**Hand-over after the visit: driverless pallet stacker**

The customer builds material-flow systems for factories and fits bought trucks into them. It needs a driverless pallet stacker that fetches pallets from the floor and sets them on transfer stands, without a driver on every shift. It expects to take 200 a year.

- **Load:** 1,500 kg, centred 600 mm from the fork face, raised by 1,600 mm.
- **Pallet:** 1,200 x 1,000 x 140 mm, entered from its 1,000 mm side. Beside the middle runner are two openings, each from 70 to 360 mm off the centre line, 100 mm high and open to the floor.
- **Stands:** 120 mm clear above the floor, 700 mm between their feet.
- **Pace:** at least 1.3 m/s travelling and 100 mm/s lifting, both laden.
- **Duty:** ten pallets an hour, each carried 100 m with an empty run back, for four hours between charges. The truck drives itself to the customer's 24 V docks.
- **Size:** no wider than the pallet, at most 2,300 mm long with forks, and low enough for 2,250 mm doorways with the forks down.
- **Mass:** at most 850 kg without load, for the mezzanine floors.
- **Floor:** indoor, dry and level concrete, with steps of up to 5 mm at the joints.

People walk in the same aisles, so ISO 3691-4 applies. Someone on foot must also be able to take over and steer the truck by hand, and for that use ISO 3691-1 applies.

The customer's own fitters do the service. One person must be able to slide the battery out sideways onto a trolley, with no more than 150 N.

Processes and suppliers are open.

**Design reasoning**

## Where 1,500 kg can stand

The load is 14.7 kN at 600 mm from the fork face. A counterbalanced truck loses at once. With its front axle 100 mm behind the fork face, the load's lever is 700 mm. The body may reach about 1,000 mm behind that axle, so even a mass wholly at its far end must be 1,050 kg to balance the load. The limit is 850. Legs outside the pallet would make the truck wider than the pallet.

So two legs run through the pallet's openings, under the forks. The drive wheel stands at one end and the load rollers 1,275 mm away. The load's centre is 1,180 mm from the drive wheel, so the rollers take 1,180/1,275, or 93%, of it.

Two driven wheels steering by their speed difference would turn the truck about their own axle and drag the fixed rollers sideways. One steered drive wheel avoids that.

## Sharing 100 mm of height

The lowered forks are 90 mm high, which leaves 10 mm under the pallet's deck. Each fork is an inverted channel of 8 mm S355, 185 wide and 63 deep, bent over its leg. Each heel carries 7.36 kN x 600 mm = 4.4 kN m. The bare channel would see about 270 MPa at its lower edges. A 40 x 55 bar inside the heel brings that to about 95 MPa.

The leg has the space from 25 to 80 mm above the floor. It is solid S355 flat bar, 100 x 55. With about 7.9 kN at the roller pin, 745 mm from the seat rib, it sees 117 MPa. A tube with 6 mm walls would see about 200 MPa and bend 1.7 times as far. The solid bar costs mass.

Each leg ends in two 80 x 70 polyurethane rollers in a rocking link, 106 mm between axles. A 5 mm step tilts the link by 2.7 degrees of its 5.

## One mast, half the stroke

A second mast stage would add rollers and blur the view, and the doorway doesn't ask for it: a fixed mast about 1.9 m high can give the lift. The upper limit switch stops the pump 20 mm before the mast's end, so a travel of 1,600 mm would lift only 1,580. The mast therefore allows 1,620 mm. The forks' first 10 mm only reach the pallet's deck, so the load rises 1,590. A cylinder that pushed the carriage directly would need all 1,620 mm as its stroke and its rod would rise far above the mast. Two leaf chains over a crosshead halve the stroke to 810 mm.

The load hangs 660 mm from the chains. With the carriage's own weight that makes 10 kN m, or 25 kN on each of four rollers, in pairs 200 mm apart. The bought rollers are rated at 45 kN. Their contact pressure is about 850 MPa. Soft C45 yields under its surface near 620 MPa, so the tracks are induction-hardened. Between its bolt holes, each 120 mm channel bends at about 45 MPa (5 kN m over 112,000 mm³).

## The lift's force

Load, pallet, carriage, ram and roller friction ask about 16.4 kN at the forks. A 50 mm bore at 195 bar gives 1,963 mm² x 19.5 / 2 x 0.93 = 17.8 kN. A 45 mm bore would give 14.4 kN.

The rod is 35 mm. Taken as a strut held at the gland and free at its head, 855 mm long, it buckles at 52 kN against 33 kN of load. A 30 mm rod would buckle at 28 kN. For the 35 mm rod that is a margin of 1.6, or 1.3 at relief pressure, but its head isn't really free. At full lift the chains' ends on the carriage lie about 120 mm under the sheaves, so they draw the head back with 16.4 kN / 120 mm = 137 N for each millimetre that it strays. Even a rod that is hinged at the gland needs only 33 kN / 855 mm = 39 N. So held, the rod bears about 200 kN, and the crosshead needs no rails. Iron piston and gland run on guide rings. The barrel is honed after its collar is welded on, because the weld lies over a guide's path.

## Turning and driving one wheel

At 2% rolling resistance a laden truck of 2,270 kg needs 445 N, or 51 N m at the 230 mm wheel. The 1.5 kW motor and 24:1 gearbox give 105 N m, and 300 at peak. At 3,000 rpm the wheel runs at 1.5 m/s.

Turning the wheel on the spot takes about 0.7 x 5,500 N x 0.019 m = 73 N m. A 200 W servo through 352:1 gives 180. The gearbox hangs from a slewing ring under a 20 mm deck. Welding warps that deck, so the seats of ring and reducer are milled in the finished chassis. A lug on the ring meets steps in the deck at 95 degrees each way.

Two sprung casters steady the drive end. Each takes 550 N, so the drive wheel keeps its grip.

## Making 200 a year

Chassis, carriage and bumper are laser-cut S235 and S355, bent or rolled where needed, and welded; this volume pays for no press tools. Legs and mast channels are sawn from bar and section. Pins, sheaves, piston and gland are turned. Hood and lid are vacuum-formed ABS, which asks for draft and generous radii. Only the glass-filled shells of the tiller's head get an injection mould, with 3 degrees of draft. The thumb levers and belly button are sintered PA12.

Motors, gearboxes, slewing ring, wheels, mast rollers, chains, power pack, battery and nearly all electronics are bought.

## Eyes, stops and leads

A lidar on a post sees over the mast while the forks are down. Two 270 degree scanners sit on the nose's corners above a pressure-sensitive edge, where the skirt leaves each about 250 degrees, and sensors in the fork tips watch the other way. Stop buttons, edge and scanners open a two-channel safety relay.

The motor's leads must follow the steering without twisting. They lie on a tray in a loose spiral that winds like a clock spring. The forks' leads run over the sheaves beside the chains. The hose lies in 60 mm bends.

## Putting it together, and getting back in

The chassis is welded and machined first. Rollers, casters and bulkhead electrics follow, then the drive unit from below, the bolted mast, the cylinder and the carriage from above. Bumper, battery, covers and cabinet come last.

For service, the hood comes off once two thumb screws, the isolator's knob and the plugs of its key switch and gauge are out, and the tiller stays on. The 58 kg battery slides on acetal strips through a side door.

## Against the brief

- **Load and lift:** the lift is missed by 10 mm, as the forks stop at 1,600 and the load at 1,590. Mast, top tie and upper limit switch must go up by 10 mm, and the cylinder's stroke grow by 5. The force is enough, 17.8 kN against 16.4, or 19.2 at relief pressure; to be tested under load. The rod, held by the chains, bears about 200 kN against 33, or 41 at relief pressure.
- **Pallet and stands:** met. The forks span 570 mm and clear the openings by 10 mm above, 30 inside and 75 outside. The legs are 80 mm high under the stands' 120, and 474 across between feet 700 apart. Moved out as asked below, the forks swap their inside and outside gaps, and the legs, then 564 across, still clear the stands' feet by 68 mm a side.
- **Pace:** 1.5 m/s by calculation, against 1.3. Lifting at 115 mm/s, against 100, asks about 2,500 rpm of the 2.7 cm³ pump; its supplier must confirm that speed under load. Both to be tested laden.
- **Duty:** ten trips use about 380 Wh an hour and the electronics about 150. Four fifths of the 4.3 kWh battery lasts about six hours. To be tested.
- **24 V docking:** to be tested at the customer's docks. The contacts on the nose lie 95 mm behind the bumper's rubber edge, so the dock must reach in above it.
- **Width:** met, 916 mm over the rubber edge, against 1,000.
- **Length:** met, 2,082 mm with the tiller upright and about 2,195 with it lowered, against 2,300.
- **Height:** met, 2,040 mm with the forks down, under doorways of 2,250.
- **Mass:** not shown yet. The estimate is 695 kg, and the solid legs and strong carriage may bring it to about 770 of the 850 allowed. The screen, larger scanners, wider mast and any stronger drive come on top, so the sum must be redone with them; to be weighed.
- **Floor steps:** missed from a standstill. At a 5 mm edge the leading rollers ask 7.9 kN x tan 29° = 4.4 kN, and the drive's peak is 300 N m / 0.115 m = 2.6 kN. A stronger drive with the grip for it, or ramped joints from the buyer, must be settled before release. Crossing at speed is to be tested. The links have the travel. The casters drop 6.5 mm, so their springs still press them down over a 5 mm drop; with 4 mm they would hang clear for a moment.
- **Hand control:** a tiller that steers by wire is drawn. It turns 90 degrees each way, and the servo has 180 N m against 73. How the wheel follows it is to be tested.
- **Battery:** 58 kg x 9.81 x 0.2 = 114 N, against 150; to be tested.
- **ISO 3691-4:** missed as it stands. The stop circuit is laid out for performance level d, but neither the small scanners nor the fork tips' sensors are specified as safety-rated. Safety-rated scanners must take their place. They are usually 100 mm wide or more, so the 68 mm guards must grow and the view from the corners be checked; where one can see past the pallet on the fork side has to be worked out.
- **ISO 3691-1:** missed. Chains and sheaves are bare, for a clear view through the mast, and need a screen before sale. It must fit the wider mast that is asked for below, and how it closes the top, where the crosshead rises out at full lift, has to be worked out.

Two more points stay open. The load rollers stand only 350 mm apart, though the pallet has room for more, so side stability at full lift is to be tested. Forks and legs must each move out by 45 mm, which leaves 30 mm in the openings and sets the rollers 440 mm apart. Mast and carriage widen with them. The body can't, as 916 + 90 mm would pass the pallet's 1,000, so looms and side sensors must be rearranged in the 39 mm left beside the mast. With forks high the truck may only creep. The legs clear the floor by only 25 mm, and the cheeks at their ends by 16.

The safety-rated sensing, the screen and the wider stance aren't in the model that follows yet. All of them hold up the release, because they protect people. The missing 10 mm of lift and the answer to the floor's steps are still to come too.

design.py (build123d, millimetres) builds the pieces and their assembly, and ends with product, the parts list, where each made piece names the folder of its shop programs. Its other words: bodies: what moves as one, the first standing still; joins: how the copies of a body hold; joints: a tree, each at 0 in the pose drawn; stops: copies that meet at the end of a range; couples: gears, screws, belts and cables; rolls: how it runs on the floor; springs: their two ends; cables: drawn only; order: each copy with the way it comes from, and how far; show: about six seconds of the product at work; along: threaded on before the wire is fixed; carries: the load of its use; yearly: how many are made in a year; spec: the ratings, loads, sizes and flows of such a product; drives: what moves each axis; tools: tool points with their payload; unit: two parts of one bought reducer or screw. Part 1 of 6:

FILE: design.py
"""Autonomous pallet stacker, 1,500 kg: a fork-over truck with one steered drive wheel and a single-stage mast."""

import functools
import math
from collections import namedtuple

from build123d import *


X, Y, Z = Vector(1, 0, 0), Vector(0, 1, 0), Vector(0, 0, 1)
SIDES = (-1, 1)
CUT = Mode.SUBTRACT
PITCH = {3: 0.5, 4: 0.7, 5: 0.8, 6: 1, 8: 1.25, 10: 1.5, 12: 1.75, 16: 2}
CLEAR = {3: 3.4, 4: 4.5, 5: 5.5, 6: 6.6, 8: 9, 10: 11, 12: 13.5, 16: 17.5}
EDGE_BREAK = 0.3  # cut edges that a hand meets are ground to this chamfer, and small pieces are tumbled; they are drawn square


def grid(us, vs):
    return [(u, v) for u in us for v in vs]


def ring(d, count, first=0):
    return [(d / 2 * math.cos(a), d / 2 * math.sin(a)) for a in (math.radians(first + k * 360 / count) for k in range(count))]


def at_angle(r, angle):
    return r * math.cos(math.radians(angle)), r * math.sin(math.radians(angle))


def moved(points, u, v):
    return [(u + a, v + b) for a, b in points]


# Body
HALF_WIDTH, SIDE_T = 400, 6
INNER = HALF_WIDTH - SIDE_T
GROUND, SKIRT_LOW, SKIRT_TOP = 30, 35, 275
SIDE_REAR, SIDE_REAR_LOW, SIDE_REAR_TOP = -166, 48, 788
SIDE_PEAK_X, SIDE_PEAK_Z, SIDE_WAIST, SIDE_END = -416, 804, -445, -636
ARCH = [(-461, SKIRT_LOW, 15), (-487, 133, 35), (-624, 133, 45), (-624, SKIRT_LOW)]
SKIRT_LEAD, SKIRT_CORNER_R, SKIRT_CORNER_TURN, SKIRT_FLAT = 8, 80, 77, 14
CORNER_X, CORNER_Y = SIDE_END - SKIRT_LEAD, HALF_WIDTH - SKIRT_CORNER_R
WALL_X, WALL_T, WALL_TOP = -170, 10, 787
BULK_X, BULK_T, BULK_TOP = -410, 8, 802
BAY_FLOOR, FLOOR_T = 120, 8
DOOR_X, DOOR_W, DOOR_TOP, DOOR_R, DOOR_GAP, DOOR_SLOT, DOOR_SLOT_Z = -295, 210, 722, 20, 2, (106, 31), 665
DOOR_FOOT_W, DOOR_PINS, DOOR_SCREW_Z, DOOR_SINK = 44, grid((DOOR_X - 70, DOOR_X + 70), (368,)), 706, 13.5
WALL_RIB, WALL_RIB_Z, SILL_Y, SILL_T = (50, 10), 770, 282, 20
JAMB_T, JAMB_LAP, JAMB_TOP, JAMB_R, MAGNET_AT, MAGNET_D, GLUE_GAP = 10, 4, 690, 40, (DOOR_X - 40, DOOR_SCREW_Z), 13, 0.1
BATTERY_SIZE, BATTERY_SCREWS, BATTERY_PLUG_Y = (196, 620, 470), grid((-60, 60), (327,)), 225
BATTERY_FOOT, BATTERY_GRIP = (166, 686, 6), (50, 45, 220)
SLIDE_SIZE, SLIDE_SCREWS, SLIDE_SINK = (30, 690, 5), grid((0,), (-280, -90, 90, 280)), 12.2
GUIDE_BAR, GUIDE_BAR_Y, GUIDE_BAR_MITRE = (8, 15), (-310, 370), 60
BATTERY_Z = BAY_FLOOR + SLIDE_SIZE[2]
WEB_Y, WEB_T, SHELF_Z, SHELF_T = 200, 8, 152, 12
WING_T, WING_LOW, WING_TOP, WING_NOTCH_Z = 2, 50, 697, 605
WING_PATH = [(-165, HALF_WIDTH), (-136, HALF_WIDTH), (-80, 372), (-80, 313)]
WING_SCREW_X, WING_SCREW_Z, WING_LUG_Z = -152, 590, (230, 640)
LUG, LUG_HOLE, WING_LUG_T = (25, 24, 8), 17, 12
SIDE_SENSOR_Y, SIDE_SENSOR_Z, SIDE_SENSOR_SCREWS = 335, 125, [(0, -12), (0, 12)]

# Covers
HOOD_WALL, HOOD_INSET, HOOD_DRAFT, HOOD_EDGE_R = 2.5, 7, 1.2, 18  # it tucks in behind the side plates
HOOD_BACK, HOOD_LOW, HOOD_TOP, HOOD_SLOPE = -412, 260, 816, 10
HOOD_LEAN = [(240, 0), (430, 5), (570, 20), (740, 54), (850, 86)]
HOOD_KNEE_X, HOOD_KNEE_R, HOOD_BROW = -520, 400, (-770, 684)
VALLEY_Z, VALLEY_X, VALLEY_Y, VALLEY_RIM_R, RAMP_ANGLE, BANK_ANGLE = 705, -590, 235, 14, 34, 50
NOSE_X, NOSE_ROOT_X, NOSE_LOW, NOSE_TOP, NOSE_RISE, NOSE_HALF, NOSE_BLEND_R = -746, -480, 577, 743, 9, 70, 6
COLUMN_WAY, COVER_X, COVER_HALF, COVER_R, COVER_T, COVER_GAP, COVER_LEG = 95, -660, 60, 35, 3, 1.5, 40
NOSE_SLOPE = math.degrees(math.atan2(NOSE_RISE, NOSE_ROOT_X - NOSE_X))
COVER_SCREWS = grid((-92, 92), (785,))
HOOD_SCREW_X, HOOD_SCREW_Y, HOOD_TAB_T = -440, 294, 6
GAUGE_Y, GAUGE_TURN, GAUGE_D, GAUGE_RIM, KEY_Y, DASH_RISE = 347, 5, 36, 44, -170, 75
LID_WALL, LID_L, LID_W, LID_H, LID_CROWN, LID_EDGE_R, LID_TRAY_R = 3, 243, 796, 32, 48, 10, 25
LID_TILT = math.degrees(math.atan2(SIDE_PEAK_Z - SIDE_REAR_TOP, SIDE_REAR - SIDE_PEAK_X))
LID_SCREW_Y, LID_SCREW_Z = 360, 798

# Bumper, scanners and charging contacts
BUMPER_HALF, BUMPER_START, BUMPER_LEAD, BUMPER_R, BUMPER_TURN, BUMPER_FLAT = 440, -635, 55, 130, 62, 24
BUMPER_TOP, BUMPER_LOW, BUMPER_T, BAND_T = 82, 32, 4, 3
EDGE_T, EDGE_LOW, EDGE_H = 18, 48, 28
BUMPER_LUG_ANGLES, BUMPER_LUG_T, BUMPER_STUD_OUT = (-11, -4, 4, 11), 8, 25
SCANNER_ANGLE, SCANNER_OUT, SCANNER_WINDOW, SCANNER_ROOF, GUARD_T = 42, 100, 64, 188, 3
SCANNER_SCREWS = [(10, -18), (10, 18)]
CHARGER_X, CHARGER_HALF, CHARGER_LOW, CHARGER_TOP, CHARGER_T = -805, 100, 110, 240, 4
CHARGER_Z, CHARGER_SCREWS, CHARGER_POLES, CHARGER_WAY = 170, grid((-65, 65), (-33, 33)), grid((0,), (-18, 18)), (30, 60)

# Legs and load rollers
LEG_Y, LEG_W, LEG_H, LEG_R, LEG_TOP, LEG_END = 175, 100, 55, 8, 80, 600  # solid flat bar
BOGIE_X, BOGIE_HALF, ROLLER_D, ROLLER_W, CORE_D, AXLE_D = 705, 53, 80, 70, 60, 20
CHEEK_T, CHEEK_START, LINK_T, LINK_H, LINK_BUSH_D, SPACER_T, SPRING_PIN_D = 12, 510, 12, 40, 23, 2.5, 5
LINK_IN = ROLLER_W / 2 + SPACER_T
CASTER_X, CASTER_Y, CASTER_TRAIL, CASTER_D, CASTER_W = -545, 325, 40, 115, 55
CASTER_PLATE, CASTER_BOLTS, CASTER_SHIM = (166, 132), grid((-70, 70), (-52.5, 52.5)), 2  # holes 140 x 105 to EN 12532
CASTER_PIVOT, CASTER_STOP, CASTER_SWING, CASTER_GAP, CASTER_T = (35, 45), (44, 80), (-5, 6), 30, 6  # the wheel drops 6.5 and rises 8
# 65 N/mm and 11 shut: 550 N on each caster's wheel, which leaves the drive wheel 4 kN or more
SPRING_WIRE, SPRING_D, SPRING_COILS, SPRING_FREE, SPRING_L, SPRING_AT = 5, 32, 5, 61, 50, (17, 103)
CASTER_TOP = SHELF_Z - CASTER_SHIM

# Drive unit and steering
DRIVE_X, WHEEL_D, WHEEL_W, WHEEL_BOLTS = -570, 230, 75, ring(84, 5, 90)
WHEEL_Z = WHEEL_D / 2
LAY_Y, SPUR_RATIO, BEVEL_RATIO = 62, 24 / 7, 7
MODULE, RING_TEETH, PINION_TEETH, BACKLASH, GEAR_Z, GEAR_T, PILOT_D = 3, 88, 20, 0.2, 272, 20, 170
PINION_Y = -MODULE * (RING_TEETH + PINION_TEETH) / 2
SLEW_Z, SLEW_T, SLEW_STEP, SLEW_RACE, SLEW_D = GEAR_Z + GEAR_T, 32, 4, 216, 272
INNER_BOLTS, OUTER_BOLTS, RING_DOWELS, RING_SINK = ring(192, 8, 22.5), ring(246, 8, 22.5), ring(246, 2), 9
STEER, STEER_LUG_HALF, STEER_LUG_R, STEER_LUG_T, STEER_STOP_R = 95, 30, (86, 107), 15, 92
LUG_BOLTS = INNER_BOLTS[5:7]
DECK_Z, DECK_T, DECK_HALF, DECK_FRONT, DECK_DRAINS = SLEW_Z + SLEW_STEP + SLEW_T, 20, 215, -720, grid((-90, 90), (170,))
RING_SEAT_D, RING_SEAT = SLEW_D + 4, 2  # faced flat within 0.05 after welding
DECK_LOW = DECK_Z - RING_SEAT
DECK_TOP = DECK_LOW + DECK_T
MOTOR_Z, MOTOR_L, MOTOR_BOLTS, BRAKE_H, BRAKE_SCREWS, ENCODER_SCREWS = 300, 195, ring(148, 4, 45), 45, ring(108, 3, 30), ring(64, 2)
MOTOR_PILOT, BRAKE_PILOT, ENCODER_PILOT, PILOT_H, PILOT_PLAY = 80, 96, 30, 3, 0.05
MOTOR_BOX_HALF, MOTOR_BOX_Y, MOTOR_BOX_TOP, OUTLET_AT, OUTLET_SIZE, OUTLET_TOP = 45, -88, 185, (-13, -76), (26, 20), 262
# The motor's four leads are laced into an upright band, which lies loose on a tray in a spiral of a turn and a half, 1000 long: its radius at every 45 degrees.
# It winds and unwinds like a clock spring, without twist. Its least radius is 70 at one lock (7.5 d is 68), and it opens to 160 from the axis at the other.
SPIRAL, SPIRAL_STEP, BAND_Z, BAND_WAYS, MOTOR_D = (80, 84, 95, 108, 115, 114, 106, 98, 93, 94, 105, 129, 145), 45, 520, grid((0,), (-15, -5, 5, 15)), 9
TRAY_D, TRAY_BORE, TRAY_T, TRAY_SCREWS, TRAY_SINK = 256, 126, 5, ring(146, 3, 90), 11.6
LEAD_GLAND, LEAD_GLAND_SCREWS, HANGER_Y, HANGER_SLOT = (24, 76, 20), grid((0,), (-31, 31)), (-13, 35), (8, 22)
REDUCER_RATIO, REDUCER_H, REDUCER_NOSE, REDUCER_SCREWS, SERVO_SCREWS = 80, 100, 50, grid((-32, 32), (-32, 32)), ring(70, 4)
PINION_BORE, HUB_D, HUB_L, PINION_KEY, KEY_SEAT, KEYWAY = 25, 44, 20, (8, 7, 36), 4, 3.3  # key to DIN 6885: 87 MPa on its flank at the steering's peak
ROTOR_KEY_W, ROTOR_KEYWAY = 5, 2.3
HOME_Z, HOME_TIP = 254, 123

# Mast, carriage and forks
MAST_X, MAST_Y, MAST_DEPTH, MAST_FLANGE, MAST_WALL, MAST_TOP = -100, 310, 120, 58, 20, 1915
MAST_FRONT, MAST_REAR, TRACK_CASE = MAST_X - MAST_DEPTH / 2, MAST_X + MAST_DEPTH / 2, 3
MAST_BOLT_Y, MAST_BOLT_Z, MAST_DOWEL_Z, TRACK_RAMP = MAST_Y - 13, (98, 150, 400, 700, 755), 560, (1.5, 8)
TIE_T, TOP_TIE_Z, TIE_FRONT, TIE_HOOK, MID_TIE_Z, RIB_T, RIB_H = 20, 1885, -200, 13, 900, 15, 45
LIFT, LIFT_NOW = 1620, 420  # the upper limit switch ends the lift at 1600
FORK_FACE, FORK_L, FORK_W, FORK_H, FORK_T, FORK_R, FORK_Y, FORK_TOP = 10, 1150, 185, 63, 8, 8, 192.5, 90
FORK_RAMP, FORK_TIP, TIP_HALF, TIP_H, NOSE_H, NOSE_T, NOSE_R, TIP_SLOPE, TIP_HOLE, FORK_WINDOW = 870, 1030, 38, 28, 22, 5, 8, 4, (55, 12), (200, 110)
TIP_GAP = 6  # between a fork's side and its nose, filled by the weld
TIP_L = FORK_L - FORK_TIP - TIP_GAP
BAR_L, HEEL_W, HEEL_MITRE, LEG_PLAY, LEAD_WAY, LEAD_WAY_D = 490, 40, 50, 3, (272.5, 64), 6
HEEL_ROOT, HEEL_BEVEL, FORK_BEVEL, WELD_LAND = 3, 40, 6, 10  # weld preparations to ISO 9692-1
BACK_T, BACK_TOP, BACK_HALF, BACK_SHOULDER = 25, 462, 250, 175
DOUBLER_Y, DOUBLER_T, DOUBLER_TOP = 96, 20, 168
BACK_X = FORK_FACE - BACK_T
ARM_Y, ARM_T, ARM_FRONT, ARM_NOTCH_Z = LEG_Y + LEG_W / 2 + LEG_PLAY, 20, MAST_FRONT + 26, 185  # the arms pass the ties with more than a finger's 25, to ISO 13854
# Two pairs of rollers, which stay in the mast: at full lift the upper pair is 30 under its end, at the top tie's hooks.
# The rated 10 kN m puts 25 kN on each, 850 MPa on a track that is hardened to bear 2000.
GUIDE_Z, GUIDE_D, GUIDE_W, GUIDE_OUT = (65, MAST_TOP - 30 - LIFT), 79.4, 34, 4
GUIDE_END, CLIP_Z, CLIP_T, CLIP_GROOVE = GUIDE_OUT + GUIDE_W, 31.5, 2, 53  # circlip DIN 471 56
STUB_D, STUB_L, STUB_HEAD, THRUST_D, THRUST_W, SIDE_PLAY = 40, 14, 56, 28, 20, 0.5
THRUST_OUT = MAST_Y - MAST_WALL - SIDE_PLAY - THRUST_D / 2 - ARM_Y - ARM_T
# A set screw moves each thrust roller 3 in or out: it centres the forks over the legs, sets the side play and takes up wear
HOLDER_D, HOLDER_Z, HOLDER_FLOOR, SETTER_L, SETTER_NUT_Z = 38, 6, 2.5, 25, -11
JOURNAL_D, SHOULDER_D, BEARING_D, BEARING_W = 30, 40, 62, 23.8  # 3206-2RS bearing
SEAT_GRIP = 0.02  # the bearings' outer rings are pressed into N7 seats
FORK_BOX_Z, FORK_BOX_SCREWS = 225, [(0, -12), (0, 12)]
PALLET_SWITCH_Z = 112  # level with the deck of a pallet, on the floor or on the forks
PALLET, PALLET_DECK, PALLET_RUNNER, PALLET_X = (1200, 1000, 140), 40, 36, 18  # openings 100 high, to ISO 6780

# Cylinder and chains
BORE, BARREL_D, ROD_D, STROKE, RAM_NOW = 50, 60, 35, LIFT / 2, LIFT_NOW / 2
SEAT_T, SEAT_END, BASE_H, BASE_SPIGOT, PISTON_H, SEALING_T = 20, -55, 40, 10, 90, 1.5
SEAL_Z, SEAL_D, SEAL_L, BACKUP_T = 4, 42, 8, 2
# Split rings of guide strip keep iron off steel; at full stroke they span 120
GUIDE_GROOVE, GUIDE_RING_L, GUIDE_RING_T, GUIDE_RING_PLAY, IRON_PLAY, PISTON_GUIDES, GLAND_GUIDES = 9.7, 9.5, 1.5, 0.06, 0.4, (19, 75), (5, 35)
CLAMP_H, CLAMP_Y, CLAMP_SCREWS = 27, (-280, -80), [(-10, 0), (10, 0)]  # DIN 3015 hose clamps
PORT_Z = BAY_FLOOR - FLOOR_T - CLAMP_H / 2
BARREL_Z = LEG_TOP + BASE_H
PISTON_Z = BARREL_Z + BASE_SPIGOT
GLAND_Z = PISTON_Z + PISTON_H + STROKE
BARREL_L, COLLAR_D, COLLAR_H, COLLAR_LAP, GLAND_THREAD, GLAND_H = 920, 76, 50, 15, 56, 55
COLLAR_Z = BARREL_Z + BARREL_L - COLLAR_LAP
LEAD_IN, BORE_LEAD_ANGLE, ROD_LEAD_ANGLE, BREATHER = 4, 15, 20, (3, 19.5)  # lead-ins for the seals to ISO 5597
GLAND_NECK, GLAND_THREAD_L, GLAND_PITCH = COLLAR_Z + COLLAR_H - GLAND_Z, 26, 2
PORT_D, PORT_PITCH, PORT_THREAD, PORT_DEPTH, PORT_FACE, PORT_SPOT = 13.16, 1.337, 13, 31, 27, 24  # G1/4
VALVE_X, VALVE_L = MAST_X - PORT_FACE - SEALING_T, 55
SHEAVE_Z, CROSSHEAD_D, CROSSHEAD_HALF, ROD_SOCKET, PISTON_SOCKET, PISTON_WELL = 1130, 70, 52, 15, 35, 35
ROD_Z = PISTON_Z + PISTON_H - PISTON_SOCKET
ROD_L = SHEAVE_Z - ROD_SOCKET - ROD_Z
CHAIN_Y, CHAIN_R, CHAIN_D, LEAD_Y, CHAIN_LUG_Z, LUG_T = 66, 50, 12, 89, 150, 20
SHEAVE_D, TREAD_W = 106, 22  # flanges and tread to ISO 4347 for the leaf chain LH0844
WIRE_X, WIRE_Y, WIRE_LUG_Z, REEL_Z, REEL_SCREWS = -80, 160, 430, 150, grid((-30, 30), (-48, 48))
LIMIT_Y, LIMIT_TIP, LIMIT_Z = -ARM_Y - ARM_T / 2, ARM_FRONT - 2.5, (630, FORK_TOP - FORK_H + LIFT - 20)  # the lower switch checks the height encoder and the upper one ends the lift
END_STOP_X, END_STOP_Z = MAST_REAR + 11, TOP_TIE_Z - LIFT - 9  # the head of an M12 screw in each arm meets the top tie's hook

# Tiller
BRIDGE_Z, BRIDGE_T, GUSSET_Y = 638, 12, 60
BRIDGE_TOP = BRIDGE_Z + BRIDGE_T
HOUSING_D, HOUSING_FOOT, HOUSING_H, HOUSING_PILOT, HOUSING_SCREWS = 84, 120, 85, 58, ring(104, 4, 45)
SWIVEL, SWIVEL_PIN_R, SWIVEL_PIN_D, SWIVEL_PIN_SEAT = 90, 34, 8, 20
SOCKET_D, SOCKET_PITCH, SOCKET_L, SOCKET_H = 16, 1.5, 8, 50
SWIVEL_STOP = SWIVEL + 2 * math.degrees(math.asin(SWIVEL_PIN_D / 2 / SWIVEL_PIN_R))
SPINDLE_TOP, SPINDLE_FLANGE, SPINDLE_BORE, COLUMN_SCREWS, ANGLE_SENSOR_SCREWS = 755, 12, 12, ring(56, 4, 45), ring(72, 2)
# Lock nut KM5 and tab washer MB5, to DIN 981 and 5406: they end 3.7 above the angle sensor
SPINDLE_D, SPINDLE_PITCH, SPINDLE_THREAD, KM_D, KM_FACE, KM_H, KM_SLOT, MB_T, MB_TAB, TAB_WAY = 25, 1.5, (-9.5, -1), 38, 32, 7, (5, 2), 1.25, 10.5, (5, 10.2, 1)
COLUMN_D, COLUMN_WALL, COLUMN_Z, COLUMN_FOOT_T = 90, 3, 744, 8
PIVOT_X, PIVOT_Z, PIVOT_D, BUSH_D, EAR_R, EAR_T, TILT = -692, 985, 16, 20, 40, 6, 80
ARM_LEAN, ARM_HALF, ARM_SHEET, ARM_L = 12, 44.5, 5, 92
PIN_D, CRANK_GRIP, CRANK_LEAD, CRANK, STRUT_EYE = 8, 0.03, (0.8, 15), at_angle(20, -130), (117, -30)
STOP_R, STOP_ANGLE, STOP_D, PIVOT_CLIP, STOP_CLIP = 27, 60, 12, (12, 23, 1.3), (9, 18.5, 1.1)  # groove, outside and thickness of clips to DIN 6799
HEAD_LEAN, HEAD_FOOT, HEAD_TOP, HEAD_WALL, HEAD_DRAFT = -11, (-7, ARM_L + 1), 234, 3, 3
HEAD_ROWS = [(-20, -30, 30, 40), (10, -32, 31, 56), (40, -35, 36, 72), (75, -38, 42, 66), (120, -40, 45, 49), (180, -44, 42, 45), (236, -40, 36, 42)]
THROTTLE_W, GRIP_D, GRIP_WALL, GRIP_W, GRIP_R, GRIP_SWEEP, GRIP_KINK = 178, 28, 2.5, 40, 42, 20, 69
GRIP_LOOP = [(0, GRIP_W), (72, GRIP_W), (168, THROTTLE_W), (8, THROTTLE_W)]
GRIP_PATH = [Vector(0, s * GRIP_KINK, w) + Vector(*at_angle(out, s * (90 + GRIP_SWEEP))) for s in SIDES for out, w in GRIP_LOOP[::s]]
SPINE_T, ARM_SCREWS = 8, grid((-17, 17), (63, 80))
SPINE_U, SWITCH_U, HEAD_SCREWS, WELL_FLOOR = -GRIP_D / 2 - SPINE_T, 20, grid((-22, 22), (85,)) + grid((-24, 24), (203,)), 4
THUMB_Y, THUMB_T, THUMB_WEB, STEM_D, STEM_FOOT, STEM_TOP, STEM_SCREW, BELLY_STROKE = 70, 23, 4, 10, 205, 249, (7, 245), 4
LIFT_KEY_W, HORN_KEY_W, HEAD_KEY_D, HEAD_KEY_L, HEAD_KEY_STROKE = 108, 190, 14, 34, 2
HEAD_SEATS, HEAD_CORES = [(SPINE_U, SPINE_U + SPINE_T)] * 2 + [(-SWITCH_U, SWITCH_U)] * 2, (14, 14, 23, 23)
HEAD_CORNER_R, HEAD_ROOT_R = HEAD_WALL / 2, 1  # inside the shells: between their walls, and round their bosses

# Cabinet and what it carries
PANEL_Y, PANEL_T, PANEL_LOW, PANEL_REAR, PANEL_NECK, PANEL_ARCH_Z, PANEL_RETURN = 340, 2, 710, -45, -148, 1185, 313
CABINET_LOW, CABINET_TOP, CABINET_SEAM, CABINET_FRONT, SHELL_T, FRAME_T = 1350, 1677, -319, -360, 4, 5
PANEL_SCREWS, PANEL_LUG_Z = [(-303, 1663), (-174, 1663), (-174, 1366), (-309, 1364)], (760, 1030)
FRONT_SCREWS, CABINET_BOLTS = grid((-337,), (1416, 1512, 1608)), grid((-MAST_BOLT_Y, MAST_BOLT_Y), (1385, 1640))
FAN_AT, FAN_HOLE, FAN_SCREWS = (-235, 1590), 86, grid((-41.25, 41.25), (-41.25, 41.25))  # 92 mm fan
STOP_AT, BUTTON_HOLE = (-257, 1416), 22.5  # 22 mm panel devices
LAMP_AT, LAMP_SIZE, LAMP_SCREWS = (-96, 1071), (52, 182), [(0, -68), (0, 68)]
SCREEN_AT, SCREEN_SIZE, SCREEN_SCREWS = (-150, 1551), (183, 118), grid((-101, 101), (-50, 50))
BEZEL_AT, BEZEL_SIZE, BEZEL_T, BUTTONS = (-150, 1530), (222, 190), 3, grid((-215, -150, -85), (1461,))
SIGN_AT, SIGN_SIZE, SIGN_SCREWS = (145, 1516), (110, 198), grid((-40, 40), (-108, 108))
BEACON_AT, BEACON_SCREWS, AERIAL_AT = (-220, -262), ring(48, 3), (-334, -138)
RECEIVER_AT, RECEIVER_SCREWS, RECEIVER_WAY = (-268, 190), [(-20, 0), (20, 0)], (-300, 10)
POST_X, POST_W, POST_TOP, POST_SCREWS = -255, 60, 1925, grid((-20, 20), (-20, 20))
LEVEL_D, LEVEL_T, LEVEL_Z, LEVEL_SCREWS = 134, 8, 1960, ring(118, 3)
CAMERA_TILT, CAMERA_ROOT_Z, CAMERA_REACH, CAMERA_SHEET, CAMERA_POST_Z, CAMERA_SCREWS = 35, 1878, 42, 5, 1832, [(0, -18), (0, 18)]

# Electrics: place (y, z) on their wall, size across, up and out, power studs and plugs
WallUnit = namedtuple("WallUnit", "wall at size studs plugs")
STUD_D, STUD_H, PLUG_D, PLUG_H = 14, 14, 11, 12
SINK_AT, SINK_SIZE, SINK_T, SINK_SCREWS = (242, 495), (286, 270), 6, grid((-130, 130), (-122, 122))
SINK_X, BACK_IN, FRONT_IN = BULK_X - SINK_T, MAST_FRONT - SHELL_T, CABINET_FRONT + PANEL_T
TRACTION_DRIVE = WallUnit(SINK_X, (305, 495), (140, 170, 60), grid((45, -45), (60,)) + grid((45, 0, -45), (-60,)), grid((20, -40), (0,)))
STEERING_DRIVE = WallUnit(SINK_X, (165, 465), (100, 120, 45), [], grid((30, 0, -30), (-40, 40)))
FUSE = WallUnit(BULK_X, (310, 696), (80, 36, 36), grid((28, -28), (0,)), [])
BRANCH_FUSES = WallUnit(BULK_X, (194, 693), (44, 56, 30), [], grid((10, -10), (16, -16)))
MAIN_CONTACTOR = WallUnit(BULK_X, (130, 700), (60, 50, 55), grid((18, -18), (0,)), [(0, 16)])
PUMP_CONTACTOR = MAIN_CONTACTOR._replace(at=(-152, 700))
JUNCTION = WallUnit(BULK_X, (0, 745), (150, 70, 30), [], [(63 - 18 * column, 22 * row) for row in (-1, 0, 1) for column in range(8)])
SAFETY_BOX = WallUnit(BULK_X, (45, 425), (80, 50, 22), [], grid((26, 0, -26), (-12, 12)))
HORN = WallUnit(BULK_X, (-150, 590), (70, 70, 35), [], [(0, 0)])
CONTROLLER = WallUnit(BACK_IN, (20, 1570), (225, 125, 65), [], grid(range(96, -97, -24), (-38,)))
RAIL_Y, RAIL_Z, RAIL_L, RAIL_SCREWS, RAIL_UNIT_OUT = -110, 1420, 240, (-108, 108), 100
RAIL_UNITS = {"Speed monitor": (-209, 22), "Safety relay": (-175, 45), "Converter": (-110, 40), "Network switch": (-50, 32)}
BOARD_AT, BOARD_SIZE, BOARD_T, BOARD_SCREWS, STANDOFF = (130, 1420), (100, 80), 1.6, grid((-45, 45), (-35, 35)), 12
BOARD_OUTPUTS, BOARD_SUPPLY, BOARD_INPUTS = grid(range(35, -36, -14), (25,)), (28, -27), (-12, -27)
ISOLATOR_AT, ISOLATOR_SCREWS = (-635, 200), [(0, -34), (0, 34)]
PACK_AT, PACK_OUT, PACK_BOLTS, PACK_SCREWS = (-294, 450), 85, [(-41, 0), (41, 0)], grid((-46, 46), (-46, 46))
LEAD_HOLE, HOSE_HOLE, WEB_HOLE, BRIDGE_HOLE, GUARD_HOLE, GUARD_WAY, SKIRT_WAY = 28, 32, 36, 32, 14, (-42, 0, 28), 16  # the hose's swaged ends, 22 across, pass its grommet
SKIRT_WAYS = [*moved(CHARGER_POLES, 0, CHARGER_Z), (0, EDGE_LOW + EDGE_H / 2)]
LOOM_Y, LOOM_Z, LOOM_HOLE, POWER_WAYS, POWER_Z, HOSE_Y, SAFETY_WAY = 338, 655, 44, (-340, 235, 340), 755, -368, (-212, 620)
SIGNAL_Z, FORK_LEAD_Z, REEL_LEAD_Z, WEB_WAY, BRIDGE_WAY_X, DUCT_Y, DUCT_Z = 675, 720, 250, (-700, 205), -483, 321, 1460


def outline(*points):
    """A closed outline. A third number rounds that corner."""
    with BuildSketch() as sketch:
        Polygon(*[p[:2] for p in points], align=None)
        for u, v, *radius in points:
            if radius:
                fillet(sketch.vertices().sort_by_distance((u, v, 0))[0], radius[0])
    return sketch.sketch


def both_halves(*points):
    """The outline of which these points are the half on the +u side."""
    return outline(*points, *[(-u, *rest) for u, *rest in reversed(points)])


def window(w, h, r=0, at=(0, 0)):
    with BuildSketch() as sketch:
        with Locations(at):
            RectangleRounded(w, h, r) if r else Rectangle(w, h)
    return sketch.sketch


def strip(points, t, r=None):
    """The section of bent sheet: one face runs through the points and the metal lies to its left. r, or a point's third number, is the inside radius."""
    path = [Vector(*p[:2]) for p in points]
    ways = [(b - a).normalized() for a, b in zip(path, path[1:])]
    face, back = [], []
    for k, p in enumerate(path):
        a, b = ways[max(k - 1, 0)], ways[min(k, len(ways) - 1)]
        q = p + Z.cross(a + b) * (t / (1 + a.dot(b)))
        inside, left = (*points[k], r)[2], a.cross(b).Z > 0
        bend = 0 < k < len(ways)
        face.append((p.X, p.Y, inside + t * left) if bend else (p.X, p.Y))
        back.append((q.X, q.Y, inside + t * (not left)) if bend else (q.X, q.Y))
    return outline(*face, *reversed(back))


def bow(start, half, lead, r, turn, flat):
    """A U in plan, open toward +x: a straight, a corner, a flat and one wide arc. Gives its corners with their radii, and the wide arc's centre and radius."""
    a = math.radians(turn)
    wide = (half - r * (1 - math.cos(a)) - flat * math.sin(a)) / math.cos(a)
    x = start - lead - r * math.tan(a / 2)
    tip = x - half / math.tan(a)
    return [(start, half), (x, half, r), (tip, 0, wide), (x, -half, r), (start, -half)], tip + wide / math.sin(a), wide


def shrunk(path, t):
    return [(*p[:2], p[2] - t) if len(p) > 2 else p for p in path]


def slab(sketch, t, plane=Plane.XY, mode=Mode.ADD):
    extrude(plane * sketch, t, dir=plane.z_dir, mode=mode)


def block(x0, x1, y0, y1, z0, z1, mode=Mode.ADD):
    with Locations(((x0 + x1) / 2, (y0 + y1) / 2, (z0 + z1) / 2)):
        Box(abs(x1 - x0), abs(y1 - y0), abs(z1 - z0), mode=mode)


def rods(d, points, length, plane=Plane.XY, mode=Mode.ADD):
    """Round bosses that stand on the plane; a negative length goes under it."""
    with Locations(*[plane.location * Pos(u, v, length / 2) for u, v in points]):
        Cylinder(d / 2, abs(length), mode=mode)


def rod(d, z0, z1, plane=Plane.XY, mode=Mode.ADD):
    rods(d, [(0, 0)], z1 - z0, plane.offset(z0), mode)


def holes(d, points, depth, plane=Plane.XY):
    rods(d, points, depth, plane, CUT)


def blind_taps(d, points, depth, plane=Plane.XY):
    """Tapped holes, drilled three pitches deeper than their thread."""
    holes(d, points, depth, plane)
    holes(d - PITCH[d], points, depth + math.copysign(3 * PITCH[d], depth), plane)


def turned(*points, mode=Mode.ADD):
    """Revolves a half section of (diameter, z) about Z. A third number chamfers that corner."""
    with BuildSketch(Plane.XZ) as sketch:
        Polygon(*[(p[0] / 2, p[1]) for p in points], align=None)
        for d, z, *edge in points:
            if edge:
                chamfer(sketch.vertices().sort_by_distance((d / 2, z, 0))[0], edge[0])
    revolve(sketch.sketch, Axis.Z, mode=mode)


def hexagon(across):
    return outline(*ring(across / math.cos(math.pi / 6), 6))


def sector(r, start, end):
    """A slice of a disc, between two angles."""
    with BuildSketch() as sketch:
        with BuildLine():
            arc = CenterArc((0, 0), r, start, end - start)
            Polyline(arc @ 1, (0, 0), arc @ 0)
        make_face()
    return sketch.sketch


def gear_outline(teeth):
    """Involute teeth of 20 degrees, one of them on +x."""
    pitch_r, pressure = MODULE * teeth / 2, math.radians(20)
    base, tip, root = pitch_r * math.cos(pressure), pitch_r + MODULE, pitch_r - 1.25 * MODULE
    involute = lambda a: math.tan(a) - a
    half = lambda r: math.degrees((math.pi * MODULE / 2 - BACKLASH) / (2 * pitch_r) + involute(pressure) - involute(math.acos(min(base / r, 1))))
    radii = [max(base, root) + (tip - max(base, root)) * f for f in (0, 0.12, 0.35, 0.65, 1)]
    step = 360 / teeth
    with BuildLine() as tooth:
        for way in SIDES:
            Spline(*[at_angle(r, way * half(r)) for r in radii])
            if base > root:
                Line(at_angle(root, way * half(root)), at_angle(base, way * half(root)))
        Line(at_angle(tip, -half(tip)), at_angle(tip, half(tip)))
        Line(at_angle(root, half(root)), at_angle(root, step - half(root)))
    return Face(Wire([edge.rotate(Axis.Z, k * step) for k in range(teeth) for edge in tooth.edges()]))


def slid(plane, u, v):
    return Plane(plane.location * Pos(u, v))


def facing(point, out, x=None):
    """The place whose z points out, at that point."""
    return Plane(origin=point, z_dir=out, x_dir=x or (Y if abs(Vector(out).X) > 0.9 else X - Vector(out) * Vector(out).X)).location


def side(y):
    """For a plate drawn in (x, z): it lies from y toward -y."""
    return Plane.XZ.offset(-y).location


def cross(x):
    """For a plate drawn in (y, z): it lies from x toward +x."""
    return Plane.YZ.offset(x).location


def sides(y, t):
    """For two plates drawn in (x, z), each from y to y + t off the middle."""
    return [side(-y), side(y + t)]


def on_wall(x, at):
    """For a unit on a wall's front face: its z points toward -x, its y up."""
    return facing((x, *at), -X, -Y)


SKIRT_PATH, SKIRT_CENTRE, SKIRT_R = bow(SIDE_END, HALF_WIDTH, SKIRT_LEAD, SKIRT_CORNER_R, SKIRT_CORNER_TURN, SKIRT_FLAT)
BUMPER_PATH, BUMPER_CENTRE, BUMPER_WIDE_R = bow(BUMPER_START, BUMPER_HALF, BUMPER_LEAD, BUMPER_R, BUMPER_TURN, BUMPER_FLAT)
BUMPER_NOSE = BUMPER_CENTRE - BUMPER_WIDE_R
SCANNER_PLACES = [Pos(CORNER_X, s * CORNER_Y, BUMPER_TOP) * Rot(0, 0, s * (90 + SCANNER_ANGLE)) * Pos(SCANNER_OUT, 0, 0) for s in SIDES]
BUMPER_LUG_PLACES = [Pos(SKIRT_CENTRE, 0, 0) * Rot(0, 0, 180 + a) * Pos(SKIRT_R, 0, 0) for a in BUMPER_LUG_ANGLES]
EDGE_SCREW_PLANES = [Plane(origin=(BUMPER_START - BUMPER_LEAD / 2, s * BUMPER_HALF, EDGE_LOW + EDGE_H / 2), z_dir=-s * Y) for s in SIDES] + [
    Plane(Pos(BUMPER_START - BUMPER_LEAD, s * (BUMPER_HALF - BUMPER_R), EDGE_LOW + EDGE_H / 2) * Rot(0, 0, s * (90 + BUMPER_TURN)) * facing((BUMPER_R, s * BUMPER_FLAT / 2, 0), -X)) for s in SIDES]
HOOD_ROOF = Plane(Pos(HOOD_BACK, 0, HOOD_TOP) * Rot(0, -HOOD_SLOPE, 0))
HOOD_SCREW_SPOTS = [(HOOD_SCREW_X - HOOD_BACK, s * HOOD_SCREW_Y) for s in SIDES]
DASH = Plane(Pos(VALLEY_X, 0, VALLEY_Z) * Rot(0, -RAMP_ANGLE, 0) * Pos(DASH_RISE, 0, 0))
COVER_TOP = Plane(Pos(COVER_X, 0, NOSE_TOP + NOSE_RISE * (COVER_X - NOSE_X) / (NOSE_ROOT_X - NOSE_X)) * Rot(0, -NOSE_SLOPE, 0)).offset(-COVER_T)
HOOD_SLOT = [(BULK_X + 10, -COVER_HALF - COVER_GAP), *[(COVER_X - COVER_GAP, s * (COVER_HALF + COVER_GAP), COVER_R + COVER_GAP) for s in SIDES], (BULK_X + 10, COVER_HALF + COVER_GAP)][::-1]
HOOD_KNEE = HOOD_ROOF.location * Pos((HOOD_KNEE_X - HOOD_BACK) / math.cos(math.radians(HOOD_SLOPE)), 0, 0)
KNEE_TURN = math.atan2(HOOD_KNEE.position.Z - HOOD_BROW[1], HOOD_KNEE_X - HOOD_BROW[0]) - math.radians(HOOD_SLOPE)
GAUGE = HOOD_KNEE * Pos(HOOD_KNEE_R * math.tan(KNEE_TURN / 2), GAUGE_Y, -HOOD_KNEE_R) * Rot(0, -GAUGE_TURN, 0) * Pos(0, 0, HOOD_KNEE_R)
LID_PLACE = Pos(WALL_X + LID_WALL, 0, SIDE_REAR_TOP + 0.25) * Rot(0, LID_TILT, 0)
PIVOT = Pos(PIVOT_X, 0, PIVOT_Z)
ARM_PLACE = PIVOT * Rot(0, ARM_LEAN, 0)
HEAD_ON_ARM = Pos(HEAD_FOOT[0], 0, HEAD_FOOT[1]) * Rot(0, HEAD_LEAN - ARM_LEAN, 0)
HEAD_PLACE = ARM_PLACE * HEAD_ON_ARM
HEAD_KEYS = [*[facing((0, s * 26, LIFT_KEY_W), s * Y) for s in SIDES], facing((12, 0, HORN_KEY_W), X)]  # lift, lower and horn
CAMERA_PAD = Plane(Pos(-CAMERA_REACH, 0, CAMERA_ROOT_Z - CAMERA_POST_Z) * Rot(0, -CAMERA_TILT, 0) * facing((0, 0, 34), -X, Z))


def ears(unit):
    """Where a wall unit's four screws lie, about its middle."""
    w, h, _ = unit.size
    return grid((-w / 2 + 8, w / 2 - 8), (-h / 2 - 7, h / 2 + 7))


def unit_screws(*units):
    return [spot for unit in units for spot in moved(ears(unit), *unit.at)]


BULK_UNITS = (FUSE, BRANCH_FUSES, MAIN_CONTACTOR, PUMP_CONTACTOR, JUNCTION, SAFETY_BOX, HORN)


# Chassis


def side_plate(door):
    with BuildPart() as plate:
        slab(outline((SIDE_REAR, SIDE_REAR_LOW), (-270, SKIRT_LOW, 400), *ARCH, (SIDE_END, SKIRT_LOW), (SIDE_END, SKIRT_TOP), (SIDE_WAIST, SKIRT_TOP, 70), (SIDE_WAIST, 520, 1500),
                     (SIDE_PEAK_X, SIDE_PEAK_Z, 5), (SIDE_REAR, SIDE_REAR_TOP)), SIDE_T)
        if door:
            slab(window(DOOR_W, DOOR_TOP - BAY_FLOOR, DOOR_R, (DOOR_X, (DOOR_TOP + BAY_FLOOR) / 2)), SIDE_T, mode=CUT)
    return plate.part


def make_side_plate():
    return side_plate(False)


def make_door_side_plate():
    return side_plate(True)


def make_skirt():
    with BuildPart() as skirt:
        slab(strip(shrunk(SKIRT_PATH, SIDE_T), SIDE_T), SKIRT_TOP - SKIRT_LOW, Plane.XY.offset(SKIRT_LOW))
        for s in SIDES:  # windows for the corner scanners
            edges = [at_angle(1.5 * SKIRT_CORNER_R, s * (90 + SCANNER_ANGLE) + k * SCANNER_WINDOW / 2) for k in SIDES]
            slab(outline(*moved([(0, 0), *edges], CORNER_X, s * CORNER_Y)), SCANNER_ROOF - BUMPER_TOP + 4, Plane.XY.offset(BUMPER_TOP - 2), CUT)
        for spot in SKIRT_WAYS:  # ways of the charging leads and the edge's lead
            slab(window(SKIRT_WAY, SKIRT_WAY, 0, spot), 20, Plane.YZ.offset(SKIRT_CENTRE - SKIRT_R - 5), CUT)
    return skirt.part


def make_rear_wall():
    with BuildPart() as wall:
        slab(both_halves((LEG_Y - LEG_W / 2 - 0.2, GROUND), (LEG_Y - LEG_W / 2 - 0.2, LEG_TOP, LEG_R), (LEG_Y + LEG_W / 2 + 0.2, LEG_TOP, LEG_R), (LEG_Y + LEG_W / 2 + 0.2, GROUND),
                         (MAST_Y + 10, GROUND), (INNER, SIDE_REAR_LOW + 2), (INNER, WALL_TOP)), WALL_T)
        holes(CLEAR[12], grid((-MAST_BOLT_Y, MAST_BOLT_Y), MAST_BOLT_Z), WALL_T)
        holes(10, grid((-MAST_BOLT_Y, MAST_BOLT_Y), (MAST_DOWEL_Z,)), WALL_T)
        holes(LOOM_HOLE, grid((-LOOM_Y, LOOM_Y), (LOOM_Z,)), WALL_T)
        holes(LEAD_HOLE, [(0, PORT_Z), (WIRE_Y, REEL_LEAD_Z), *grid((-LEAD_Y, LEAD_Y), (FORK_LEAD_Z,))], WALL_T)
        holes(12, [(LIMIT_Y, LIMIT_Z[0])], WALL_T)
        holes(5, moved(REEL_SCREWS, WIRE_Y, REEL_Z), WALL_T)
    return wall.part


def make_wall_rib():
    """Takes the mast's pull across to the side plates."""
    with BuildPart() as rib:
        block(-WALL_RIB[0], 0, -INNER, INNER, 0, WALL_RIB[1])
    return rib.part


def make_bulkhead():
    with BuildPart() as wall:
        slab(both_halves((INNER, SKIRT_LOW - 5), (INNER, BULK_TOP)), BULK_T)
        holes(LOOM_HOLE, grid(POWER_WAYS, (POWER_Z,)), BULK_T)
        slab(window(JUNCTION.size[0], 26, 12, (0, SIGNAL_Z)), BULK_T, mode=CUT)
        holes(HOSE_HOLE, [(HOSE_Y, PACK_AT[1])], BULK_T)
        holes(LEAD_HOLE, [SAFETY_WAY], BULK_T)
        holes(6, moved(SINK_SCREWS, *SINK_AT), BULK_T)
        holes(5, unit_screws(*BULK_UNITS) + COVER_SCREWS, BULK_T)
        holes(CLEAR[10], moved(PACK_BOLTS, *PACK_AT), BULK_T)
    return wall.part


def make_battery_floor():
    with BuildPart() as floor:
        block(BULK_X + BULK_T, WALL_X, -INNER, INNER, 0, FLOOR_T)
        holes(8, moved(BATTERY_SCREWS, DOOR_X, 0), FLOOR_T)
        holes(5, [spot for x, _ in BATTERY_SCREWS for spot in moved(SLIDE_SCREWS, DOOR_X + x, 0)], FLOOR_T)
        holes(9.5, DOOR_PINS, FLOOR_T)
        holes(6, [spot for y in CLAMP_Y for spot in moved(CLAMP_SCREWS, DOOR_X, y)], FLOOR_T)
        slab(window(30, 56, 10, (DOOR_X, HOSE_Y + 12)), FLOOR_T, mode=CUT)
    return floor.part


def make_sill_web():
    """Stands under the battery's floor in line with the upright on the door's side, and takes the mast's foot across the bay."""
    with BuildPart() as web:
        block(BULK_X + BULK_T, WALL_X, SKIRT_LOW, BAY_FLOOR - FLOOR_T, 0, SILL_T)
    return web.part


def make_door_frame():
    """Rings the battery's opening from inside and is the door's rebate. With the sill web it keeps the opening's corners under 200 MPa at the rated load."""
    bay, way = (WALL_X - BULK_X - BULK_T) / 2, DOOR_W / 2 - JAMB_LAP
    middle = BULK_X + BULK_T + bay - DOOR_X
    with BuildPart() as frame:
        slab(outline((middle - bay, BAY_FLOOR), (-way, BAY_FLOOR), (-way, JAMB_TOP, JAMB_R), (way, JAMB_TOP, JAMB_R), (way, BAY_FLOOR), (middle + bay, BAY_FLOOR), (middle + bay, WALL_RIB_Z),
                     (middle - bay, WALL_RIB_Z)), JAMB_T)
        holes(6, [(0, DOOR_SCREW_Z)], JAMB_T)
        holes(MAGNET_D + GLUE_GAP, moved([MAGNET_AT], -DOOR_X, 0), JAMB_T)
    return frame.part


def make_battery_slide():
    w, l, t = SLIDE_SIZE
    with BuildPart() as slide:
        slab(window(w, l), t)
        holes(10, [(0, BATTERY_SCREWS[0][1])], t)
        with Locations(*[(*spot, t) for spot in SLIDE_SCREWS]):
            CounterSinkHole(CLEAR[5] / 2, SLIDE_SINK / 2, t, 90)  # the heads of ISO 10642 M5 lie 0.5 under the face
    return slide.part


def make_battery_guide():
    """The mitre at its door end leads the battery in."""
    (w, h), length = GUIDE_BAR, GUIDE_BAR_Y[1] - GUIDE_BAR_Y[0]
    lead = w / 2 * math.tan(math.radians(GUIDE_BAR_MITRE))
    with BuildPart() as bar:
        slab(outline((0, -w / 2), (length - lead, -w / 2), (length + lead, w / 2), (0, w / 2)), h, Plane.XY.offset(-h / 2))
    return bar.part


def make_battery_hook():
    """The battery's foot slides under it at the end that is far from the door."""
    end, slot = -SLIDE_SIZE[1] / 2 - 0.5, SLIDE_SIZE[2] + BATTERY_FOOT[2] + 0.5
    with BuildPart() as hook:
        slab(outline((end - 25, 0), (end, 0), (end, slot), (end + 17, slot), (end + 24, slot + 3), (end + 24, 27, 4), (end - 25, 27, 8)), WEB_T)
    return hook.part


def make_deck_web():
    nose = SKIRT_CENTRE - math.sqrt((SKIRT_R - SIDE_T) ** 2 - (WEB_Y + WEB_T) ** 2)
    with BuildPart() as web:
        slab(outline((BULK_X, SHELF_Z - 10), (nose, SHELF_Z - 10), (nose, HOOD_LOW - 0.1), (DECK_FRONT + 10, HOOD_LOW - 0.1, 4), (DECK_FRONT + 60, DECK_LOW), (BULK_X, DECK_LOW)), WEB_T)
        holes(12, [(DRIVE_X, HOME_Z)], WEB_T)
        holes(WEB_HOLE, [WEB_WAY], WEB_T)
    return web.part


def make_caster_shelf():
    with BuildPart() as shelf:
        block(SIDE_END + 4, BULK_X, WEB_Y + WEB_T, INNER, -SHELF_T / 2, SHELF_T / 2)
        holes(10, moved(CASTER_BOLTS, CASTER_X, CASTER_Y), SHELF_T, Plane.XY.offset(-SHELF_T / 2))
    return shelf.part


def make_caster_shim():
    """Shims bring the caster's arm back to the middle of its swing as the drive wheel wears."""
    with BuildPart() as shim:
        slab(window(*CASTER_PLATE, 10), CASTER_SHIM)
        holes(CLEAR[10], CASTER_BOLTS, CASTER_SHIM)
    return shim.part


def make_caster_spring():
    with BuildPart() as spring:
        rod(SPRING_D, 0, SPRING_L)
        rod(SPRING_D - 2 * SPRING_WIRE, 0, SPRING_L, mode=CUT)
    return spring.part

def make_drive_deck():
    """The steps in its large hole are the steering's end stops. The ring's seat, its dowels and the reducer's seat are machined in the welded chassis."""
    front, rear, swing = DECK_FRONT - DRIVE_X, BULK_X - DRIVE_X, STEER + STEER_LUG_HALF
    with BuildPart() as deck:
        slab(outline((rear, -DECK_HALF), (rear, DECK_HALF), (front, DECK_HALF, 50), (front, -DECK_HALF, 50)), DECK_T)
        holes(2 * STEER_STOP_R, [(0, 0)], DECK_T)
        slab(sector(SLEW_RACE / 2 + 3, -90 - swing, -90 + swing), DECK_T, mode=CUT)
        holes(RING_SEAT_D, [(0, 0)], RING_SEAT)
        holes(CLEAR[8], DECK_DRAINS, DECK_T)
        holes(CLEAR[10], OUTER_BOLTS, DECK_T)
        holes(8, RING_DOWELS, DECK_T)
        holes(REDUCER_NOSE, [(0, PINION_Y)], DECK_T)
        holes(6, moved(REDUCER_SCREWS, 0, PINION_Y), DECK_T)
    return deck.part


def make_bridge():
    rear, (ix, iy) = BULK_X - DRIVE_X, (ISOLATOR_AT[0] - DRIVE_X, ISOLATOR_AT[1])
    with BuildPart() as bridge:
        slab(outline((rear, -GUSSET_Y - 20), (rear, GUSSET_Y + 20), (52, GUSSET_Y + 20, 30), (ix + 35, iy + 48, 15), (ix - 30, iy + 48, 15), (ix - 30, -GUSSET_Y - 20, 40)), BRIDGE_T)
        holes(HOUSING_PILOT, [(0, 0)], BRIDGE_T)
        holes(BRIDGE_HOLE, [(BRIDGE_WAY_X - DRIVE_X, 0)], BRIDGE_T)
        holes(8, HOUSING_SCREWS, BRIDGE_T)
        holes(4, ANGLE_SENSOR_SCREWS, BRIDGE_T)
        holes(5, moved(ISOLATOR_SCREWS, ix, iy), BRIDGE_T)
    return bridge.part


def make_gusset():
    with BuildPart() as gusset:
        slab(outline((0, 0), (-110, 0), (-110, -15), (-15, -90), (0, -90)), WEB_T)
    return gusset.part


def make_lead_hanger():
    """Holds the fixed end of the spiral. The leads are laid into its open slot."""
    (inner, outer), (floor, half), low, top = HANGER_Y, HANGER_SLOT, -LEAD_GLAND[1] / 2 - 3, BRIDGE_Z - BAND_Z
    with BuildPart() as hanger:
        slab(outline((inner, low, 4), (outer, low, 15), (outer, top), (inner, top), (inner, half), (floor, half, 4), (floor, -half, 4), (inner, -half)), WEB_T)
        holes(CLEAR[5], LEAD_GLAND_SCREWS, WEB_T)
    return hanger.part


def make_lead_tray():
    """It turns with the motor and carries the spiral of its leads."""
    (x, y), (w, h) = OUTLET_AT, OUTLET_SIZE
    with BuildPart() as tray:
        rod(TRAY_D, 0, TRAY_T)
        holes(TRAY_BORE, [(0, 0)], TRAY_T)
        slab(window(w + 3, 2 * h + 3, 4, (x, y + h / 2)), TRAY_T, mode=CUT)
        with Locations(*[(*spot, TRAY_T) for spot in TRAY_SCREWS]):
            CounterSinkHole(CLEAR[5] / 2, TRAY_SINK / 2, TRAY_T, 90)  # for ISO 10642 M5
    return tray.part


def make_hood_tab():
    drop = HOOD_WALL / math.cos(math.radians(HOOD_SLOPE))
    under = lambda x: (x, HOOD_TOP - drop + (x - HOOD_BACK) * math.tan(math.radians(HOOD_SLOPE)))
    with BuildPart() as tab:
        slab(strip([(BULK_X, BULK_TOP - 22), under(BULK_X), under(HOOD_SCREW_X - 12)], HOOD_TAB_T, HOOD_TAB_T), 30, Plane.XZ.offset(-15))
        holes(6, [(HOOD_SCREW_SPOTS[0][0], 0)], -10, HOOD_ROOF)
    return tab.part


def make_lug():
    """A weld-on lug, tapped M5, for covers."""
    with BuildPart() as lug:
        block(0, LUG[0], -LUG[1] / 2, LUG[1] / 2, 0, LUG[2])
        holes(5, [(LUG_HOLE, 0)], LUG[2])
    return lug.part


def make_wing_lug():
    with BuildPart() as lug:
        block(0, 20, -15, 15, 0, WING_LUG_T)
        holes(5, [(WING_SCREW_X - MAST_FRONT, 0)], WING_LUG_T)
    return lug.part


def make_leg():
    with BuildPart() as leg:
        slab(window(LEG_W, LEG_H, LEG_R), LEG_END - BULK_X - BULK_T, Plane.YZ)
    return leg.part


def make_leg_cheek():
    start, low, top = CHEEK_START - BOGIE_X, GROUND + 4 - ROLLER_D / 2, LEG_TOP - 4 - ROLLER_D / 2
    with BuildPart() as cheek:
        slab(outline((start, low), (-95, low), (-40, -24, 30), (32, -24, 20), (32, top, 20), (start, top)), CHEEK_T)
        holes(AXLE_D, [(0, 0)], CHEEK_T)
        holes(SPRING_PIN_D, [(0, CHEEK_T / 2)], 100, Plane.XZ.offset(-50))
    return cheek.part


def make_cylinder_seat():
    with BuildPart() as seat:
        block(MAST_FRONT - MAST_X, SEAT_END - MAST_X, -LEG_Y + LEG_W / 2, LEG_Y - LEG_W / 2, 0, SEAT_T)
        holes(20.5, [(0, 0)], SEAT_T)
    return seat.part


def make_seat_rib():
    with BuildPart() as rib:
        block(-LEG_Y + LEG_W / 2, LEG_Y - LEG_W / 2, GROUND, LEG_TOP, 0, RIB_T)
    return rib.part


def make_charger_box():
    """Three sides and a roof, welded to the skirt."""
    foot = SKIRT_CENTRE - math.sqrt(SKIRT_R**2 - (CHARGER_HALF - CHARGER_T) ** 2) - CHARGER_X
    top, low, flat = CHARGER_TOP - CHARGER_Z, CHARGER_LOW - CHARGER_Z, CHARGER_HALF - 2 * CHARGER_T
    with BuildPart() as box:
        slab(strip([(foot, CHARGER_HALF), (0, CHARGER_HALF), (0, -CHARGER_HALF), (foot, -CHARGER_HALF)], CHARGER_T, CHARGER_T), top - low - 2 * CHARGER_T - 2, Plane.XY.offset(low))
        slab(strip([(SKIRT_CENTRE - SKIRT_R - CHARGER_X, top), (0, top), (0, 0)], CHARGER_T, CHARGER_T), 2 * flat - 2, Plane.XZ.offset(1 - flat))
        holes(4, CHARGER_SCREWS, CHARGER_T, Plane.YZ)
        slab(window(*CHARGER_WAY, 8), CHARGER_T, Plane.YZ, CUT)
    return box.part


def make_bumper_lug():
    with BuildPart() as lug:
        slab(outline((0, -20), (BUMPER_STUD_OUT + 18, -20, 8), (BUMPER_STUD_OUT + 18, 20, 8), (0, 20)), BUMPER_LUG_T)
        holes(7, [(BUMPER_STUD_OUT, 0)], BUMPER_LUG_T)
    return lug.part


def make_battery_door():
    """It stands on the sill, and a magnet holds it to the frame while its screw is out."""
    with BuildPart() as door:
        slab(window(DOOR_W - 2 * DOOR_GAP, DOOR_TOP - BAY_FLOOR - DOOR_GAP, DOOR_R - DOOR_GAP, (0, (DOOR_TOP + BAY_FLOOR - DOOR_GAP) / 2)), SIDE_T)
        with BuildSketch():
            with Locations((0, DOOR_SLOT_Z)):
                SlotOverall(*DOOR_SLOT)
        extrude(amount=SIDE_T, mode=CUT)
        with Locations(facing((0, DOOR_SCREW_Z, 0), -Z)):
            CounterSinkHole(CLEAR[6] / 2, DOOR_SINK / 2, SIDE_T, 90)  # for ISO 10642 M6
    return door.part


def make_door_foot():
    with BuildPart() as foot:
        block(-88, 88, INNER - DOOR_FOOT_W, INNER, 0, FLOOR_T)
        holes(8, moved(DOOR_PINS, -DOOR_X, 0), FLOOR_T)
    return foot.part


def wing(s):
    """The cover between a side plate and the mast."""
    rear = Plane.YZ.offset(WING_PATH[-1][0])
    with BuildPart() as cover:
        slab(strip(WING_PATH[::-1], WING_T, WING_T), WING_TOP - WING_LOW, Plane.XY.offset(WING_LOW))
        block(WING_PATH[0][0] - 1, WING_PATH[1][0], 300, HALF_WIDTH + 1, WING_NOTCH_Z, WING_TOP, CUT)
        slope = Plane(origin=(*WING_PATH[1], WING_NOTCH_Z), x_dir=Vector(*WING_PATH[2]) - Vector(*WING_PATH[1]), z_dir=Z)
        slab(window(16, 20), WING_TOP - WING_NOTCH_Z, slid(slope, -4, 0), CUT)
        holes(CLEAR[5], [(WING_SCREW_X, WING_SCREW_Z)], 10, Plane.XZ.offset(-HALF_WIDTH - 1))
        holes(CLEAR[5], grid((MAST_Y + LUG_HOLE,), WING_LUG_Z), -WING_T, rear)
        holes(CLEAR[4], moved(SIDE_SENSOR_SCREWS, SIDE_SENSOR_Y, SIDE_SENSOR_Z), -WING_T, rear)
        holes(8, [(SIDE_SENSOR_Y, SIDE_SENSOR_Z)], -WING_T, rear)
        if s < 0:
            mirror(about=Plane.XZ, mode=Mode.REPLACE)
    return cover.part


def make_near_wing():
    return wing(-1)


def make_far_wing():
    return wing(1)


# Bumper


def make_bumper_deck():
    with BuildPart() as deck:
        slab(outline(*BUMPER_PATH), BUMPER_T)
        inside = bow(SIDE_END, HALF_WIDTH + 1, SKIRT_LEAD, SKIRT_CORNER_R + 1, SKIRT_CORNER_TURN, SKIRT_FLAT)[0]
        slab(outline((BUMPER_START + 10, HALF_WIDTH + 1), *inside[1:-1], (BUMPER_START + 10, -HALF_WIDTH - 1)), BUMPER_T, mode=CUT)
        holes(6, [tuple((at * Pos(BUMPER_STUD_OUT, 0)).position)[:2] for at in BUMPER_LUG_PLACES], BUMPER_T)
        holes(CLEAR[4], [tuple((at * Pos(*spot)).position)[:2] for at in SCANNER_PLACES for spot in SCANNER_SCREWS], BUMPER_T)
    return deck.part


def make_bumper_band():
    with BuildPart() as band:
        slab(strip(shrunk(BUMPER_PATH, BAND_T), BAND_T), BUMPER_TOP - BUMPER_T - BUMPER_LOW, Plane.XY.offset(BUMPER_LOW))
        for plane in EDGE_SCREW_PLANES:
            holes(CLEAR[5], [(0, 0)], BAND_T, plane)
        slab(window(10, 10, 0, (0, EDGE_LOW + EDGE_H / 2)), 10, Plane.YZ.offset(BUMPER_NOSE - 1), CUT)  # way of the edge's lead
    return band.part


def make_scanner_guard():
    roof, back = SCANNER_ROOF - BUMPER_TOP, GUARD_WAY[0]
    with BuildPart() as guard:
        slab(strip([(34, roof), (back, roof), (back, 0), (30, 0)], GUARD_T, GUARD_T), 68, Plane.XZ.offset(-34))
        holes(CLEAR[4], SCANNER_SCREWS, GUARD_T)
        holes(GUARD_HOLE, [GUARD_WAY[1:]], GUARD_T, Plane.YZ.offset(back))
    return guard.part
